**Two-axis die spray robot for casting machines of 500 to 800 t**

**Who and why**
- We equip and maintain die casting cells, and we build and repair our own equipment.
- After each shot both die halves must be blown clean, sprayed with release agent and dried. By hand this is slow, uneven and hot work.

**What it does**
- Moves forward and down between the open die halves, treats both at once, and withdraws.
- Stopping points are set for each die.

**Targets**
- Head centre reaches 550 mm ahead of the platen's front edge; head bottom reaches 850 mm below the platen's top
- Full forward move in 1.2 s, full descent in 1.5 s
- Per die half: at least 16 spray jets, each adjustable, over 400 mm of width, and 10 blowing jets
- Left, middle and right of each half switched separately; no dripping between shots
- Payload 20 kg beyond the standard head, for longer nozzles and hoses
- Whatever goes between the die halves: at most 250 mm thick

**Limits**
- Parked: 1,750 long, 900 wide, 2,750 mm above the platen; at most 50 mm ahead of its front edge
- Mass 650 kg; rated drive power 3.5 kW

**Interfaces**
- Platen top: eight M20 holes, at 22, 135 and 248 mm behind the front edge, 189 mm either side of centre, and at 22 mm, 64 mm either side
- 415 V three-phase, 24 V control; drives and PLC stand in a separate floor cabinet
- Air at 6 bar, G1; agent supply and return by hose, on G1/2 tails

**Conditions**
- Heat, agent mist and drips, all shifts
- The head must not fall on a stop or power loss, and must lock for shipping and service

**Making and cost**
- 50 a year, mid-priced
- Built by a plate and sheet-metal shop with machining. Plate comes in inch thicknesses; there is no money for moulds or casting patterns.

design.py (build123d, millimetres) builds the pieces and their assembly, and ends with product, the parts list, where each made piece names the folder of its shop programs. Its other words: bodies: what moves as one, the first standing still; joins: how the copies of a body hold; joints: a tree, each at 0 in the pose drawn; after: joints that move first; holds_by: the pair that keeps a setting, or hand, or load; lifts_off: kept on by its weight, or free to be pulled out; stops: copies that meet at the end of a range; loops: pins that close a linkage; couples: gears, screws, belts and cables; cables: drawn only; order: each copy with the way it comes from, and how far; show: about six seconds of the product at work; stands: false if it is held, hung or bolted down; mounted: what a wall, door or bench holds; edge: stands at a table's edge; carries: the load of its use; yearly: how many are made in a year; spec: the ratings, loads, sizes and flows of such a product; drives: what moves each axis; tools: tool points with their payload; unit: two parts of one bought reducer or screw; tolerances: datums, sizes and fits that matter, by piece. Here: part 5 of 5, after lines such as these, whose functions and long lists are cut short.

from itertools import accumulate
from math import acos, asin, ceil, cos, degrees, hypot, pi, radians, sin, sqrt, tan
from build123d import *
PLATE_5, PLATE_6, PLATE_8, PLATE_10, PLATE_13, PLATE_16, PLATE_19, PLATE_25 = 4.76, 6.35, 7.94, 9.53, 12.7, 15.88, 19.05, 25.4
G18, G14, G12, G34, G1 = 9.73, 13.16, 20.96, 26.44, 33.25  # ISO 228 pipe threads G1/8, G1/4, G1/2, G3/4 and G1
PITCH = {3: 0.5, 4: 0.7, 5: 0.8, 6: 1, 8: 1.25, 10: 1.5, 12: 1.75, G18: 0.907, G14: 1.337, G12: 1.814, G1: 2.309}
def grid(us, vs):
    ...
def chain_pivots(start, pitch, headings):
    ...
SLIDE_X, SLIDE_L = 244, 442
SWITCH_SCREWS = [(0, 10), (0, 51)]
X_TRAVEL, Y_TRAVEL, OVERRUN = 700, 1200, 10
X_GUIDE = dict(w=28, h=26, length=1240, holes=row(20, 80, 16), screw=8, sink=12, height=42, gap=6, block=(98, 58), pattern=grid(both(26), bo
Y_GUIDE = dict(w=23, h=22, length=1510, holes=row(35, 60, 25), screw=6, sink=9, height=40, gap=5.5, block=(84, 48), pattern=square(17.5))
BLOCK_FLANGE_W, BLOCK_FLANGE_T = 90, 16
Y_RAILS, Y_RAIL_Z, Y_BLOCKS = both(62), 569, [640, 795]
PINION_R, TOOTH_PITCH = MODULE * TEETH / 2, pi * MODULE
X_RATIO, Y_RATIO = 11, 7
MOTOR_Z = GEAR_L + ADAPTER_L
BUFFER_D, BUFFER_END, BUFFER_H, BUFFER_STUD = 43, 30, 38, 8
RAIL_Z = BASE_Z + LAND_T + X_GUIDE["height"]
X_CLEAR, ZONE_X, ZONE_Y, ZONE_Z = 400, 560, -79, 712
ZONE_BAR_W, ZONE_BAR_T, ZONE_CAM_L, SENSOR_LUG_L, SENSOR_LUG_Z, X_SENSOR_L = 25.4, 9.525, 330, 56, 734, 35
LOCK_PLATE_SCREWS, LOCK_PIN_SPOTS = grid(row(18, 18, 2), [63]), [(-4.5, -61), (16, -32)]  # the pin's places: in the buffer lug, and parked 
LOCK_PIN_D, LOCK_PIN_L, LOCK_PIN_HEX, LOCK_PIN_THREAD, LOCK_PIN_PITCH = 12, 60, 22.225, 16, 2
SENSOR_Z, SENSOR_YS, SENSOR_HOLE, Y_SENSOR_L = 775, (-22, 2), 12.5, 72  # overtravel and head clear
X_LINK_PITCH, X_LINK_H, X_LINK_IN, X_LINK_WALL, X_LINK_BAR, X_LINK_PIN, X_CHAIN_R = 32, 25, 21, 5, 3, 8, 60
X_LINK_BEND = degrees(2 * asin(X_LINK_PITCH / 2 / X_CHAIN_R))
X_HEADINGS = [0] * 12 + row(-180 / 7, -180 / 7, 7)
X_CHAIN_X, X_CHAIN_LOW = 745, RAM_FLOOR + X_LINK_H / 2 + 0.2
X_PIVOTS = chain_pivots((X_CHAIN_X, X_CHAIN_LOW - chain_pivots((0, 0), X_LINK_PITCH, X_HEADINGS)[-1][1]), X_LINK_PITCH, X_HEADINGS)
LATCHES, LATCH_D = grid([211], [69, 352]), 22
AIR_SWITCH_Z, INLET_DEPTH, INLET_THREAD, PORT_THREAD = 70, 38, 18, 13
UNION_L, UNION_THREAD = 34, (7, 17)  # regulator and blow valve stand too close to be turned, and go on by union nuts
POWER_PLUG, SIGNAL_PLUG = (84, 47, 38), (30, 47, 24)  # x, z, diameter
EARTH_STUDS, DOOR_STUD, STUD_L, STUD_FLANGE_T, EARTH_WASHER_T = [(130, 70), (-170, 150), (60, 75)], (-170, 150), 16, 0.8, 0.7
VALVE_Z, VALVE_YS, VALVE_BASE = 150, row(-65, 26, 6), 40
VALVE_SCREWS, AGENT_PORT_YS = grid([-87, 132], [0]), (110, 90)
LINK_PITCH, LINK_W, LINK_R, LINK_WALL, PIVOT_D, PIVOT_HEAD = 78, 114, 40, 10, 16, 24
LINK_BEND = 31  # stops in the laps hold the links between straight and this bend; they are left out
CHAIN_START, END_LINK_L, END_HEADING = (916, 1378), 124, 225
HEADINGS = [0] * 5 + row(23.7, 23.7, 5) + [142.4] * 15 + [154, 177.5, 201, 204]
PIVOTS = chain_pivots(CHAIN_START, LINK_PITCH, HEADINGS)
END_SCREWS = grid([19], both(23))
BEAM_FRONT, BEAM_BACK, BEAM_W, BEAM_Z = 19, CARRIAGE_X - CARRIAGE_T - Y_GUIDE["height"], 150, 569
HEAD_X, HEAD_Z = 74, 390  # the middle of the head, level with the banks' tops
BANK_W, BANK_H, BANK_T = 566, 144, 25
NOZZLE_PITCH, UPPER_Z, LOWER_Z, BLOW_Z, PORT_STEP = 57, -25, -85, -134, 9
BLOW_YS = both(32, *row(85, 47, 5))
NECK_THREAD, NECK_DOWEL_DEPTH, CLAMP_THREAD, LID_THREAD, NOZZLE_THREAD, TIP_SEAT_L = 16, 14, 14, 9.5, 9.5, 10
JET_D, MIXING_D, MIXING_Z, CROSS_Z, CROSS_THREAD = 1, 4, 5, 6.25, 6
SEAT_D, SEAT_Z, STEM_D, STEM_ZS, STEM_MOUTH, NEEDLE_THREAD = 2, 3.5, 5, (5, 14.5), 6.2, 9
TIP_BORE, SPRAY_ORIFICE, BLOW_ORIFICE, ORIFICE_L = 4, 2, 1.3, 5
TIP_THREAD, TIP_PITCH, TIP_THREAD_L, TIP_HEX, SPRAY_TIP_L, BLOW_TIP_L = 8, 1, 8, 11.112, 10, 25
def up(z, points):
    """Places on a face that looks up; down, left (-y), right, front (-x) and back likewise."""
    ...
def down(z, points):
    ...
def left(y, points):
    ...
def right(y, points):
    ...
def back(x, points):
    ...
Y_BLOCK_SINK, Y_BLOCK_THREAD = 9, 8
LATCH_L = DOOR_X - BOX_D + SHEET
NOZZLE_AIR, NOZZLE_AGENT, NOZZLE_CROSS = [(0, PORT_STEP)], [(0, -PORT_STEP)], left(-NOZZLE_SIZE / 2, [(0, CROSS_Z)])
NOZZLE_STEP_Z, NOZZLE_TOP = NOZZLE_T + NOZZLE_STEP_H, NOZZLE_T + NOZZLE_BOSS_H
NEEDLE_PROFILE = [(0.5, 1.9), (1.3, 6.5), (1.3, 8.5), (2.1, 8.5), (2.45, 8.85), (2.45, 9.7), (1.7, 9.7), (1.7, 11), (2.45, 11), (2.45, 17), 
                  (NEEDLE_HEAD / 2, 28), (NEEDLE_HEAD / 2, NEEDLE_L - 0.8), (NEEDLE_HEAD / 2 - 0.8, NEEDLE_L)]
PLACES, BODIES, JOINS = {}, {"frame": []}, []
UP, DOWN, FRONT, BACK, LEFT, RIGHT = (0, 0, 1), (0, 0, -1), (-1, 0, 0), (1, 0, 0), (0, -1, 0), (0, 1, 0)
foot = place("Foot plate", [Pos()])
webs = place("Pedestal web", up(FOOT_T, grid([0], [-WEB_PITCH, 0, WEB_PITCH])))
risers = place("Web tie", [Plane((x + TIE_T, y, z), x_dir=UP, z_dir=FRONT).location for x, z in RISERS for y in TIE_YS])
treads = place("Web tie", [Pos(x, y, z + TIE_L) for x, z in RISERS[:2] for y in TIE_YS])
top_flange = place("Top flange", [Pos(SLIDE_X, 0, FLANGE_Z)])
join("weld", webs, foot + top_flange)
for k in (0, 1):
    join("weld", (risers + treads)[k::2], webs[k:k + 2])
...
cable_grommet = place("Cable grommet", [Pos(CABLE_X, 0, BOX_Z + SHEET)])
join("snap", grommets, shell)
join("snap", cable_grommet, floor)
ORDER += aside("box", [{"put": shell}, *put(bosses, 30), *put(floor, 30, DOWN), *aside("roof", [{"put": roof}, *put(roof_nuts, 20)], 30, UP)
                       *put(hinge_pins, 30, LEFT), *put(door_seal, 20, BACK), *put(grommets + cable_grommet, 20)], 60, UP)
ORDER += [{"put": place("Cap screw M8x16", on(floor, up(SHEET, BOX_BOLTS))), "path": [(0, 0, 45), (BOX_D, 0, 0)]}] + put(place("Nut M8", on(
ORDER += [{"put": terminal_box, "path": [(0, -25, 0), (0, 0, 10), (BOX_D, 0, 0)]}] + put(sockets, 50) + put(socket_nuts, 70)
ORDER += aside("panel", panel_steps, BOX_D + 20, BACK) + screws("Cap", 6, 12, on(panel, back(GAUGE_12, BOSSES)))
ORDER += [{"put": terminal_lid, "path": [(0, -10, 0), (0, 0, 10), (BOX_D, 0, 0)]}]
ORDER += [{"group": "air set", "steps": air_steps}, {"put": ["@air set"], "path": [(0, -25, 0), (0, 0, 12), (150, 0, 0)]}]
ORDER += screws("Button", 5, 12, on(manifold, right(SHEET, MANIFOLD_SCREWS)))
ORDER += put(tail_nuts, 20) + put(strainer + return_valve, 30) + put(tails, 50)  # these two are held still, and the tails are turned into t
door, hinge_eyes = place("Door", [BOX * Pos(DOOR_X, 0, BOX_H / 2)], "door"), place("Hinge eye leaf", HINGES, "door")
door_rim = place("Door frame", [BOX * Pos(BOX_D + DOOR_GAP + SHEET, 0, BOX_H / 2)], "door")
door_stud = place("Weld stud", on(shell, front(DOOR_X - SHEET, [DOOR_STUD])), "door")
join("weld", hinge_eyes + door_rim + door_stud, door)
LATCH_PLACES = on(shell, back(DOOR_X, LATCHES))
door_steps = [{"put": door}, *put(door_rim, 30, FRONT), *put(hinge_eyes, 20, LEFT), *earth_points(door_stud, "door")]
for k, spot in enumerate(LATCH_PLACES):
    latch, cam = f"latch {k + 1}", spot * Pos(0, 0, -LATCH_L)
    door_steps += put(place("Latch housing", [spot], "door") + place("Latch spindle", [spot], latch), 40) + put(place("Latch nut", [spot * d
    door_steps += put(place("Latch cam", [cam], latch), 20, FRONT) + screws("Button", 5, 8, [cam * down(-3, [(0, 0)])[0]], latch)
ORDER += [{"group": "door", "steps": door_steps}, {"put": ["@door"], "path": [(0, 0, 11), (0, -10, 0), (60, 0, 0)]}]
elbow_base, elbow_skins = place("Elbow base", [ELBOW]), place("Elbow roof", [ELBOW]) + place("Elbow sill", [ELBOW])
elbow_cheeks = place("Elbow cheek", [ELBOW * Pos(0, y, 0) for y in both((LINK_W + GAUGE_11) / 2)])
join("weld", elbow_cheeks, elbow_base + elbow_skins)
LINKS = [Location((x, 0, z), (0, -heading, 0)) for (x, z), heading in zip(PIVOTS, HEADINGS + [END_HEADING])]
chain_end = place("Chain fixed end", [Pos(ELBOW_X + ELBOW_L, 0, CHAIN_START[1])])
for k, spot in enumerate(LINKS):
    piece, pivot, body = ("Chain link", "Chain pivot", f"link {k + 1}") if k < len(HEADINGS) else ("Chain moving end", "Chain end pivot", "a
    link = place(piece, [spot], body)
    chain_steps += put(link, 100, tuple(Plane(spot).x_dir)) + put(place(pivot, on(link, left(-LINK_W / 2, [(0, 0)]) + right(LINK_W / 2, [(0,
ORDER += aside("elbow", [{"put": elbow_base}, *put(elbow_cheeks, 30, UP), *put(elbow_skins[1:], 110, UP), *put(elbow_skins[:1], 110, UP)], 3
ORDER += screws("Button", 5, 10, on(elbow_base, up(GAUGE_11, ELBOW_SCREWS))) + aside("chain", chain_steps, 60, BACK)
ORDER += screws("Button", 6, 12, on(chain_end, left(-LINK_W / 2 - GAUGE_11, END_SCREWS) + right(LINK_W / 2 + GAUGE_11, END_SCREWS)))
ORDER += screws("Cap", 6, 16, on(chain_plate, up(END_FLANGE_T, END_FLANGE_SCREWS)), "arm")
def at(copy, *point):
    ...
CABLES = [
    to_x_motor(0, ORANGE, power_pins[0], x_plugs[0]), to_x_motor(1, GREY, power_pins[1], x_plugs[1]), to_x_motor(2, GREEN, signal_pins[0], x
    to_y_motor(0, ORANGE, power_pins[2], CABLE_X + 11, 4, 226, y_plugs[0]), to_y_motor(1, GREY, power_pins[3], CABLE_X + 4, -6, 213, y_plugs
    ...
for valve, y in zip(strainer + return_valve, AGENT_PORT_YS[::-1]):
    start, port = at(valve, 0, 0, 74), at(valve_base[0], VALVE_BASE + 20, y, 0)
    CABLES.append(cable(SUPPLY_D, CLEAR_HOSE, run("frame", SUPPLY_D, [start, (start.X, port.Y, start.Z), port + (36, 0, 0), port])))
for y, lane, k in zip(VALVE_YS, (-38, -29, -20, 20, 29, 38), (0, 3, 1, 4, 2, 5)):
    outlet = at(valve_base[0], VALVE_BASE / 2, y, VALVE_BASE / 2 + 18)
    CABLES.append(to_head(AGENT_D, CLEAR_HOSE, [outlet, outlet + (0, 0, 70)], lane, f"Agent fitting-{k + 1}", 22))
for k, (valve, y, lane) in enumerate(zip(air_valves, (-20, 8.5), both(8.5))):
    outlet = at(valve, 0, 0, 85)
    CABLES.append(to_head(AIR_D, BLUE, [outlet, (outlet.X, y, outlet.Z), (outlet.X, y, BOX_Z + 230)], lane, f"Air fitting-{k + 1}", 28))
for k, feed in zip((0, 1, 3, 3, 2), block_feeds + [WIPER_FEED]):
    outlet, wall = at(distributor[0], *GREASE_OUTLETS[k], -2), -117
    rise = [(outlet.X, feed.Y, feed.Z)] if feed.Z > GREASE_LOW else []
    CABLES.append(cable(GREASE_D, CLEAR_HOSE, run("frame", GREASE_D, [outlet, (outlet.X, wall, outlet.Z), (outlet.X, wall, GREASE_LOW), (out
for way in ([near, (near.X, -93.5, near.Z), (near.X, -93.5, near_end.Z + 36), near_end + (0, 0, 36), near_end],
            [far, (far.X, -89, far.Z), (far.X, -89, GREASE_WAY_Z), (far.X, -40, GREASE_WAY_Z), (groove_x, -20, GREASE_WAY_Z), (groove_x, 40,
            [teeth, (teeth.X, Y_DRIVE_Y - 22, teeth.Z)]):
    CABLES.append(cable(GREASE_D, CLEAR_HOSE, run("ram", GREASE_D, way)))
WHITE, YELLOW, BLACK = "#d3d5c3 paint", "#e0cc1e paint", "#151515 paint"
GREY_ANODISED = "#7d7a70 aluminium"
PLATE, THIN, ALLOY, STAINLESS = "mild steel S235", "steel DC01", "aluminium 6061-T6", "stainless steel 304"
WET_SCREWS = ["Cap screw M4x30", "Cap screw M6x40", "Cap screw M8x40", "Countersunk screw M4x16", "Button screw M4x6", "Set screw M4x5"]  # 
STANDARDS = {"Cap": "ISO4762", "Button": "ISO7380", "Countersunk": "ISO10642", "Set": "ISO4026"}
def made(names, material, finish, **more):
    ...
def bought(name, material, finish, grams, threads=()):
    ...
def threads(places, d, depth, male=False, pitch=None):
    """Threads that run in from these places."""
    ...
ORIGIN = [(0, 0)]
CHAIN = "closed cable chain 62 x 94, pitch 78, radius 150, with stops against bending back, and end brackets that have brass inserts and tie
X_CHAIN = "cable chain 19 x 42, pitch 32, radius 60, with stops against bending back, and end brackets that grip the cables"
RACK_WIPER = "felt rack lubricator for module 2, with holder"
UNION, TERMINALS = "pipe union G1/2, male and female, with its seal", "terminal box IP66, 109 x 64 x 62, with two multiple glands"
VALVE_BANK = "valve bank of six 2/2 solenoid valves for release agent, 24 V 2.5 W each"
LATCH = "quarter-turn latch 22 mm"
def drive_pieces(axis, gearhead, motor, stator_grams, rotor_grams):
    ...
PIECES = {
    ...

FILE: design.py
    **made("Lock plate", PLATE, WHITE, threads=threads(right(PLATE_13, LOCK_PIN_SPOTS), LOCK_PIN_THREAD, PLATE_13, pitch=LOCK_PIN_PITCH)),
    **made("Lock pin", "steel C45", "zinc steel", threads=threads(up(-3, ORIGIN), LOCK_PIN_THREAD, 9, True, LOCK_PIN_PITCH)),
    **made("Rear cover, Cover tray, Cover cap, Cable duct, Side hood, Hood cheek, Hood cheek left, Hood roof, Box shell, Box floor, Box roof, Door frame, Door", THIN, WHITE),
    **made("Arm cover", THIN, YELLOW),
    **made("Elbow base, Elbow cheek, Elbow roof, Elbow sill", THIN, BLACK),
    **made("Stop bar, Sensor flag, End disc", PLATE, "blackened steel"),
    **made("Pinion", "steel C45", "steel"),
    **made("Mounting panel, Splash guard", "galvanised steel DX51D", "zinc steel"),
    **made("Top band", STAINLESS, "stainless steel"),
    **made("Head hood, Hood back", STAINLESS, "#858075 steel"),
    **made("Beam", "aluminium 6063-T6", "black anodised aluminium"),
    **made("Air manifold", ALLOY, "aluminium"),
    **made("Head block, Bank lid, Bank post, Clamp bar", ALLOY, GREY_ANODISED),
    **made("Spray bank", ALLOY, GREY_ANODISED, threads=threads(back(BANK_T, grid(BLOW_YS, [BLOW_Z])), TIP_THREAD, TIP_SEAT_L, pitch=TIP_PITCH)),
    **made("Nozzle body", ALLOY, "aluminium", threads=threads(up(NOZZLE_TOP, NOZZLE_AIR), TIP_THREAD, TIP_SEAT_L, pitch=TIP_PITCH)
           + threads(up(NOZZLE_STEP_Z, NOZZLE_AGENT), TIP_THREAD, NEEDLE_THREAD, pitch=TIP_PITCH)),
    **made("Spray tip, Blow tip", "brass C360", "brass", threads=threads(up(-2, ORIGIN), TIP_THREAD, TIP_THREAD_L - 2, True, TIP_PITCH)),
    **made("Needle", "brass C360", "brass", threads=threads(up(NEEDLE_PROFILE[11][1], ORIGIN), TIP_THREAD, NEEDLE_PROFILE[11][1] - NEEDLE_PROFILE[10][1], True, TIP_PITCH)),
    **made("Door seal", "foam", "black rubber"),
    **made("Valve board", "FR4", "green plastic"),
    **drive_pieces("X", f"cycloidal gearbox {X_RATIO}:1, size 90, with taper roller bearings for 6 kN radial", "AC servo motor 400 V 1.5 kW 4.77 Nm 3000 rpm with 24 V 14 Nm brake, absolute encoder and thermal protector", 3100, 1300),
    **drive_pieces("Y", f"planetary gearbox {Y_RATIO}:1, size 90, with taper roller bearings for 6 kN radial", "AC servo motor 400 V 2 kW 6.37 Nm 3000 rpm with 24 V 14 Nm brake, absolute encoder and thermal protector", 3700, 1500),
    "X rail": bought("profile rail size 30 x 1240", "bearing steel 100Cr6", "steel", 5540),
    "Y rail": bought("profile rail size 25 x 1510", "bearing steel 100Cr6", "steel", 4850),
    "X guide block": bought("flanged ball guide block size 30 with wipers", "bearing steel 100Cr6", "blackened steel", 1090, threads(up(X_GUIDE["height"], X_GUIDE["pattern"]), 10, BLOCK_FLANGE_T)),
    "Y guide block": bought("narrow ball guide block size 25 with wipers", "bearing steel 100Cr6", "steel", 510, threads(up(Y_GUIDE["height"], Y_GUIDE["pattern"]), 6, Y_BLOCK_THREAD)),
    "X rack": bought("hardened ground rack module 2, 24 x 24, 140 teeth", "steel C45", "steel", 3600),
    "Y rack": bought("hardened ground rack module 2, 24 x 24, 220 teeth", "steel C45", "blackened steel", 5650),
    "Key": bought("parallel key DIN 6885 A 6 x 6 x 28", "steel C45", "steel", 8),
    "Buffer": bought("profile damper 43 x 38, 165 J a stroke, with M8 stud", "TPE", "#d3d5c3 plastic", 45, threads(up(0, ORIGIN), 8, BUFFER_STUD, True)),
    "X switch": bought("inductive limit switch 24 V PNP, range 8 mm, with M5 brass inserts", "PBT-GF30", "black plastic", 150, threads(right(0, SWITCH_SCREWS), 5, 10)),
    "Y sensor": bought("inductive proximity sensor M12 24 V PNP, range 4 mm", "brass C360", "chrome", 30, threads(up(Y_SENSOR_L - 4, ORIGIN), 12, Y_SENSOR_L - 5, True, 1)),
    "X sensor": bought("short inductive proximity sensor M12 24 V PNP, range 4 mm", "brass C360", "chrome", 18, threads(up(X_SENSOR_L - 4, ORIGIN), 12, X_SENSOR_L - 5, True, 1)),
    "Sensor nut": {"bought": "ISO4035 M12x1"},
    "Grease distributor": bought("grease distributor with four metering valves", ALLOY, "steel", 280),
    "Rack wiper": bought(RACK_WIPER, ALLOY, "aluminium", 42), "Wiper felt": bought(RACK_WIPER, "felt", "grey felt", 2),
    "Nipple block": bought("lubrication block with three grease nipples DIN 71412", ALLOY, WHITE, 85),
    "Valve base": bought(VALVE_BANK, ALLOY, "aluminium", 900, threads(up(VALVE_BASE / 2, [(VALVE_BASE / 2, AGENT_PORT_YS[0])]), G14, 12)),
    "Agent valve": bought(VALVE_BANK, "PA6-GF30", "black plastic", 110),
    "Air valve": bought("2/2 solenoid air valve G1/2, 24 V 4.8 W, with 16 mm push-in outlet", ALLOY, "aluminium", 520, threads(up(0, ORIGIN), G12, 11, True)),
    "Regulator": bought("air pressure regulator G1/2 with gauge", ALLOY, "grey paint", 450, threads(up(0, ORIGIN), G12, 11, True) + threads(up(55, ORIGIN), G12, 13)),
    "Union nipple": bought(UNION, "brass CW617N", "chrome", 80, threads(up(0, ORIGIN), G12, 11, True) + threads(up(UNION_THREAD[1], ORIGIN), G34, UNION_THREAD[1] - UNION_THREAD[0], True, PITCH[G12])),
    "Union socket": bought(UNION, "brass CW617N", "chrome", 65, threads(up(UNION_L, ORIGIN), G12, PORT_THREAD) + threads(up(UNION_THREAD[1], ORIGIN), G34, UNION_THREAD[1] - UNION_THREAD[0] - 1.5, pitch=PITCH[G12])),
    "Pressure switch": bought("pressure switch G1/4, 1 to 10 bar, 24 V", STAINLESS, "steel", 90, threads(up(0, ORIGIN), G14, 10, True)),
    "Plug G18": bought("socket pipe plug G1/8", STAINLESS, "stainless steel", 4, threads(up(0, ORIGIN), G18, 10, True)),
    "Plug G14": bought("socket plug G1/4", "brass C360", "steel", 8, threads(up(0, ORIGIN), G14, 10, True)),
    "Plug G12": bought("socket plug G1/2", "brass C360", "steel", 22, threads(up(0, ORIGIN), G12, 10, True)),
    "Hose tail": bought("bulkhead hose tail G1/2", STAINLESS, "stainless steel", 140, threads(up(0, ORIGIN), G12, 22, True)),
    "Tail nut": bought("lock nut G1/2", STAINLESS, "stainless steel", 12, threads(up(6, ORIGIN), G12, 6)),
    "Strainer": bought("Y strainer G1/2 with 12 mm push-in outlet", "brass CW617N", "brass", 260, threads(down(0, ORIGIN), G12, 13)),
    "Return valve": bought("back-pressure valve G1/2, 2 to 8 bar, with 12 mm push-in end", "brass CW617N", "brass", 330, threads(down(0, ORIGIN), G12, 13)),
    "Check valve": bought("cartridge check valve 6 mm with FKM seals, opening at 0.5 bar", "acetal (POM)", "white plastic", 0.5),
    "Agent fitting": bought("push-in fitting G1/8 for 8 mm hose", "brass C360", "chrome", 16, threads(up(0, ORIGIN), G18, 6.8, True)),
    "Air fitting": bought("push-in fitting G1/2 for 16 mm hose", "brass C360", "chrome", 55, threads(up(0, ORIGIN), G12, 11.3, True)),
    "Power receptacle": bought("keyed round receptacle, 12 poles and earth, 630 V 30 A", ALLOY, "grey paint", 110, threads(up(0, ORIGIN), POWER_PLUG[2], 14, True, 1.5)),
    "Signal receptacle": bought("keyed round receptacle, 32 poles, 60 V 3 A", ALLOY, "grey paint", 45, threads(up(0, ORIGIN), SIGNAL_PLUG[2], 14, True, 1.5)),
    "Power receptacle nut": bought("lock nut M38 x 1.5", ALLOY, "aluminium", 9, threads(up(6, ORIGIN), POWER_PLUG[2], 6, pitch=1.5)),
    "Signal receptacle nut": bought("lock nut M24 x 1.5", ALLOY, "aluminium", 5, threads(up(6, ORIGIN), SIGNAL_PLUG[2], 6, pitch=1.5)),
    "Terminal box": bought(TERMINALS, "PC", "grey plastic", 70), "Terminal lid": bought(TERMINALS, "PC", "grey plastic", 75),
    "Blind grommet": bought("blind grommet 18 mm", "rubber EPDM", "#bcbfb0 plastic", 1),
    "Cable grommet": bought("open grommet with a 15 mm collar for a 63 mm hole", "rubber EPDM", "black rubber", 28),
    "Roof grommet": bought("open grommet for a 63 mm hole in a 14 mm wall", "rubber EPDM", "black rubber", 22),
    "Cable bush": bought("split grommet 30 x 13 for three cables", "rubber NBR", "black rubber", 6),
    "Cable clamp": bought("two-part cable clamp with rubber inserts", "PA6-GF30", "black plastic", 25),
    "Hinge pin leaf": bought("weld-on hinge leaf 8 mm with pin", PLATE, WHITE, 11),
    "Hinge eye leaf": bought("weld-on hinge leaf 8 mm with eye", PLATE, WHITE, 8),
    "Latch housing": bought(LATCH, "zinc", "chrome", 40, threads(up(0, ORIGIN), LATCH_D, 20, True, 1.5)),
    "Latch spindle": bought(LATCH, "zinc", "dark red paint", 30, threads(down(-LATCH_L - 2.8, ORIGIN), 5, 10)),
    "Latch nut": bought("lock nut M22 x 1.5", PLATE, "zinc steel", 10, threads(up(5, ORIGIN), LATCH_D, 5, pitch=1.5)),
    "Latch cam": bought("cam 36 for a quarter-turn latch", PLATE, "zinc steel", 17),
    "Chain link": bought(CHAIN, "PA6-GF30", "black plastic", 230),
    "Chain pivot": bought(CHAIN, "acetal (POM)", "#e0cc1e plastic", 3),
    "Chain end pivot": bought(CHAIN, "acetal (POM)", "black plastic", 3),
    "Chain fixed end": bought(CHAIN, "PA6-GF30", "black plastic", 400, threads(left(-LINK_W / 2, END_SCREWS) + right(LINK_W / 2, END_SCREWS), 6, LINK_WALL)),
    "Chain moving end": bought(CHAIN, "PA6-GF30", "black plastic", 420),
    "X chain link": bought(X_CHAIN, "PA6-GF30", "black plastic", 12), "X chain pivot": bought(X_CHAIN, "acetal (POM)", "black plastic", 0.3),
    "X chain fixed end": bought(X_CHAIN, "PA6-GF30", "black plastic", 45), "X chain moving end": bought(X_CHAIN, "PA6-GF30", "black plastic", 40),
    "Nozzle seal": {"bought": "ORING 8x2"}, "Feed seal": {"bought": "ORING 8x2"}, "Needle seal": {"bought": "ORING 3.3x1"},
    "Clinch nut": {"bought": "CLINCH M5"}, "Standoff": {"bought": "STANDOFF M3x12"}, "Earth stud": {"bought": "STUD M6x16"},
    "Weld stud": bought("weld stud ISO 13918 PT M6 x 16", PLATE, "steel", 4, threads(up(STUD_L, ORIGIN), 6, STUD_L - STUD_FLANGE_T, True)),
    "Earth washer": bought("toothed lock washer DIN 6798 A for M6", "spring steel", "zinc steel", 0.4),
    "Earth washer M5": bought("toothed lock washer DIN 6798 A for M5", "spring steel", "zinc steel", 0.3),
    "Earth washer M8": bought("toothed lock washer DIN 6798 A for M8", "spring steel", "zinc steel", 0.8),
    "Nut M6": {"bought": "ISO4032 M6"}, "Nut M8": {"bought": "ISO4032 M8"}, "Washer M8": {"bought": "ISO7089 M8"},

    **{name: {"bought": "ISO2338 " + name.split()[1]} for name in PLACES if name.startswith("Dowel")},
    **{name: {"bought": f"{STANDARDS[name.split()[0]]} {name.split()[2]}", "finish": "zinc steel"} for name in PLACES if " screw " in name and name not in WET_SCREWS},
    **{name: {"bought": f"{STANDARDS[name.split()[0]]} {name.split()[2]}", "material": STAINLESS, "finish": "stainless steel"} for name in WET_SCREWS},
}

DEGREES_A_MM = 180 / pi / PINION_R
flow = lambda medium, inlet, outlet, bore: {"of": medium, "bar": 6, "in": tuple(inlet), "out": tuple(outlet), "bore": bore}
spin = lambda name, body, frame: {"name": name, "type": "hinge", "on": body, "moves": name, "at": tuple(frame.position), "axis": tuple(Plane(frame).z_dir)}


def bends_of(headings):
    return [abs(b - a) for a, b in zip([0] + headings, headings)]


def chain_hinges(name, link, places, headings, most, axis):
    """Each link bends one way only, from straight to the chain's radius."""
    return [{"name": f"{name} {k + 1}", "type": "hinge", "on": f"{link} {k}" if k else "frame", "moves": f"{link} {k + 1}", "at": tuple(places[k].position), "axis": axis,
             "range": [-bend, most - bend], "limp": True} for k, bend in enumerate(bends_of(headings))]


def chain_lie(span, count, bend, turn):
    """The links' bends where a chain's last pivot lies so many pitches from its first: it runs straight, turns, runs straight, and turns into its end bracket."""
    headings = lambda straight, first: [min(max((k + 1 - straight) * bend, 0), first) + max(turn - first - (count - k) * bend, 0) for k in range(count)]
    miss = lambda *lie: Vector(*chain_pivots((0, 0), 1, headings(*lie))[-1]) - span
    straight, first = 3, 170
    for _ in range(12):
        off = miss(straight, first)
        a, b = (miss(straight + 0.01, first) - off) * 100, (miss(straight, first + 0.01) - off) * 100
        straight, first = straight - off.cross(b).Z / a.cross(b).Z, first - a.cross(off).Z / a.cross(b).Z
    return bends_of(headings(straight, first))


def chains_at(x, y):
    """The bend of every hinge of both chains, with the axes there."""
    main, lower = bends_of(HEADINGS), bends_of(X_HEADINGS)
    if x or y:
        main = chain_lie((Vector(*PIVOTS[-1]) - PIVOTS[0] - (x, y)) / LINK_PITCH, len(HEADINGS), 0.88 * LINK_BEND, END_HEADING)
        lower = chain_lie(Vector(X_PIVOTS[-1][0] - X_CHAIN_X - x, X_PIVOTS[0][1] - X_CHAIN_LOW) / X_LINK_PITCH, len(X_HEADINGS), 0.88 * X_LINK_BEND, 180)
    return {f"{name} {k + 1}": bend for name, bends in (("chain", main), ("X chain", lower)) for k, bend in enumerate(bends)}


def spray_cycle(*legs):
    here, home, moves = Vector(), chains_at(0, 0), []
    before = home
    for x, y, seconds in legs:
        steps = ceil(max(abs(x - here.X) / 50, abs(y - here.Y) / 150))
        for k in range(1, steps + 1):
            spot = here + (Vector(x, y) - here) * (k / steps)
            now = chains_at(spot.X, spot.Y)
            rolling = {name: bend - home[name] for name, bend in now.items() if min(bend, before[name]) < 23}
            moves.append({"move": {"X": spot.X, "Y": spot.Y, **rolling}, "seconds": seconds / steps, "steady": True})
            before = now
        here = spot
    return moves


product = {
    "name": "Two-axis servo die sprayer",
    "yearly": 50,
    "pieces": PIECES,
    "bodies": BODIES,
    "joins": JOINS,
    "joints": [
        {"name": "X", "type": "slide", "on": "frame", "moves": "ram", "at": (SLIDE_X + SLIDE_L / 2, 0, RAIL_Z), "axis": FRONT, "range": [-OVERRUN, X_TRAVEL + OVERRUN]},
        # The X sensor frees the Y drive only once the head has cleared the platen; no catch does it
        {"name": "Y", "type": "slide", "on": "ram", "moves": "arm", "at": (BEAM_BACK, 0, sum(Y_BLOCKS) / 2), "axis": DOWN, "range": [-OVERRUN, Y_TRAVEL + OVERRUN], "after": {"X": X_CLEAR}},
        spin("X pinion", "frame", X_DRIVE), spin("X rotor", "frame", X_DRIVE * Pos(0, 0, MOTOR_Z)), spin("Y pinion", "ram", Y_DRIVE), spin("Y rotor", "ram", Y_DRIVE * Pos(0, 0, MOTOR_Z)),
        {"name": "door", "type": "hinge", "on": "frame", "moves": "door", "at": tuple(HINGES[0].position), "axis": DOWN, "range": [0, 195], "after": {"latch 1": 90, "latch 2": 90},
         "lifts_off": True, "holds_by": "hand"},
        *[{**spin(f"latch {k + 1}", "door", spot), "range": [0, 90], "holds_by": [f"Latch spindle-{k + 1}", f"Latch housing-{k + 1}"]} for k, spot in enumerate(LATCH_PLACES)],
        *chain_hinges("chain", "link", LINKS, HEADINGS, LINK_BEND, LEFT), *chain_hinges("X chain", "X link", X_LINKS, X_HEADINGS, X_LINK_BEND, RIGHT)],
    "loops": [{"between": [f"link {len(HEADINGS)}", "arm"], "at": tuple(LINKS[-1].position), "axis": RIGHT},
              {"between": [f"X link {len(X_HEADINGS)}", "ram"], "at": tuple(X_LINKS[-1].position), "axis": RIGHT}],
    "stops": [{"joint": "X", "at": -OVERRUN, "between": [ram_lugs[0], x_buffers[0]]}, {"joint": "X", "at": X_TRAVEL + OVERRUN, "between": [ram_lugs[1], x_buffers[1]]},
              {"joint": "Y", "at": -OVERRUN, "between": [foot_buffer[0], carriage[0]]}, {"joint": "Y", "at": Y_TRAVEL + OVERRUN, "between": [top_buffer[0], striker[0]]}],
    "couples": [{"follows": "X pinion", "drive": "X", "ratio": DEGREES_A_MM, "between": ["Pinion-1", x_rack[0]]},
                {"follows": "Y pinion", "drive": "Y", "ratio": -DEGREES_A_MM, "between": ["Pinion-2", y_rack[0]]},
                {"follows": "X rotor", "drive": "X pinion", "ratio": -X_RATIO, "between": ["X gearhead input-1", "X gearhead output-1"], "unit": True},
                {"follows": "Y rotor", "drive": "Y pinion", "ratio": Y_RATIO, "between": ["Y gearhead input-1", "Y gearhead output-1"], "unit": True}],
    "drives": [{"joint": "X", "by": ["X motor stator-1", "X motor rotor-1"], "rated": 1570, "peak": 4700, "speed": 850, "brake": True},
               {"joint": "Y", "by": ["Y motor stator-1", "Y motor rotor-1"], "rated": 1410, "peak": 4200, "speed": 1340, "brake": True}],
    "tools": [{"on": head_block[0], "at": (HEAD_X, 0, HEAD_Z - BANK_H / 2), "payload_kg": 20}],
    # Rails, all from the floor cabinet, which holds the PLC, both servo drives, their braking resistor and the safety relay:
    #   415 V three-phase, behind a 16 A breaker: the drives.   24 V DC, fused at 5 A: brakes, valves and sensors.   5 V, 0.3 A from each drive: its encoder.
    # X motor: X drive (4.7 A, 14 A peak), 4 x 1.5 mm2 from the power receptacle; its brake (24 V, 0.8 A): the drive's brake output, 2 x 0.75 mm2.
    # Y motor: Y drive (5.9 A, 18 A peak), 4 x 1.5 mm2 through the X chain; its brake likewise. Both encoders: their drives, by the signal receptacle.
    # Six agent coils (0.1 A) and two air coils (0.2 A): the MOSFET outputs of the valve board, behind its 2 A fuse, a 2-core lead each.
    # X overtravel switch, X sensor, Y overtravel, head clear, agent pressure and air pressure: a 3-core lead each to the board, and by the control cable to the PLC's inputs.
    # Wired into the drives' limit inputs: Y goes down only while the X sensor is on, and X leaves that zone only while the head is clear.
    # The air valve opens before the agent valves and shuts after them, so that no agent enters the air channels.
    # The stop button and the gate switch open the safety relay: both drives brake to rest, the brakes close, then the torque goes off (stop category 1); it cuts the valve board's 24 V at once.
    # Earth: 2.5 mm2 from the power receptacle to the mounting panel, from there to door and housing, and from the housing to rear cover and ram; each motor by the fourth core of its cable.
    "cables": CABLES,
    "order": ORDER,
    "show": spray_cycle((550, 0, 1), (550, Y_TRAVEL, 1.3), (X_TRAVEL, 950, 0.6), (450, 1100, 0.7), (550, 900, 0.5), (550, 0, 1.1), (0, 0, 1)),
    "carries": [{"on": head_block, "newtons": 200}, {"on": head_block, "newtons": 113, "way": BACK}],  # the payload, and the jets of one face
    "stands": False,
    "mounted": foot,  # on the fixed platen, inside the casting machine's guard
    "edge": [-1, 0, 0],
    "tolerances": {"together": [["Base plate", "Top flange"], ["Drive plate", "Drive pad"], ["Drive plate", "Carriage"]]},
    "spec": {"grams": 560000, "size": [None, None, 2480], "volts": 415, "watts": 3500, "mates": [[manifold[0], "G1"]],
             "loads": [{"in": copy, "bar": 6} for copy in manifold + head_block],
             "flows": [*[flow("air", at(manifold[0], 0, -15, 0), at(valve, 0, 0, 68), 12) for valve in air_valves],
                       flow("air", at("Air fitting-1", 0, 0, 10), at("Spray tip-5", 0, 0, SPRAY_TIP_L - ORIFICE_L - 2), JET_D),
                       flow("air", at("Air fitting-2", 0, 0, 10), at("Blow tip-1", 0, 0, BLOW_TIP_L - ORIFICE_L - 2), BLOW_ORIFICE),
                       # The release agent is an emulsion in water
                       flow("water", at("Agent fitting-5", 0, 0, 10), at("Spray tip-5", 0, 0, SPRAY_TIP_L - ORIFICE_L - 2), 0.3)]},
}
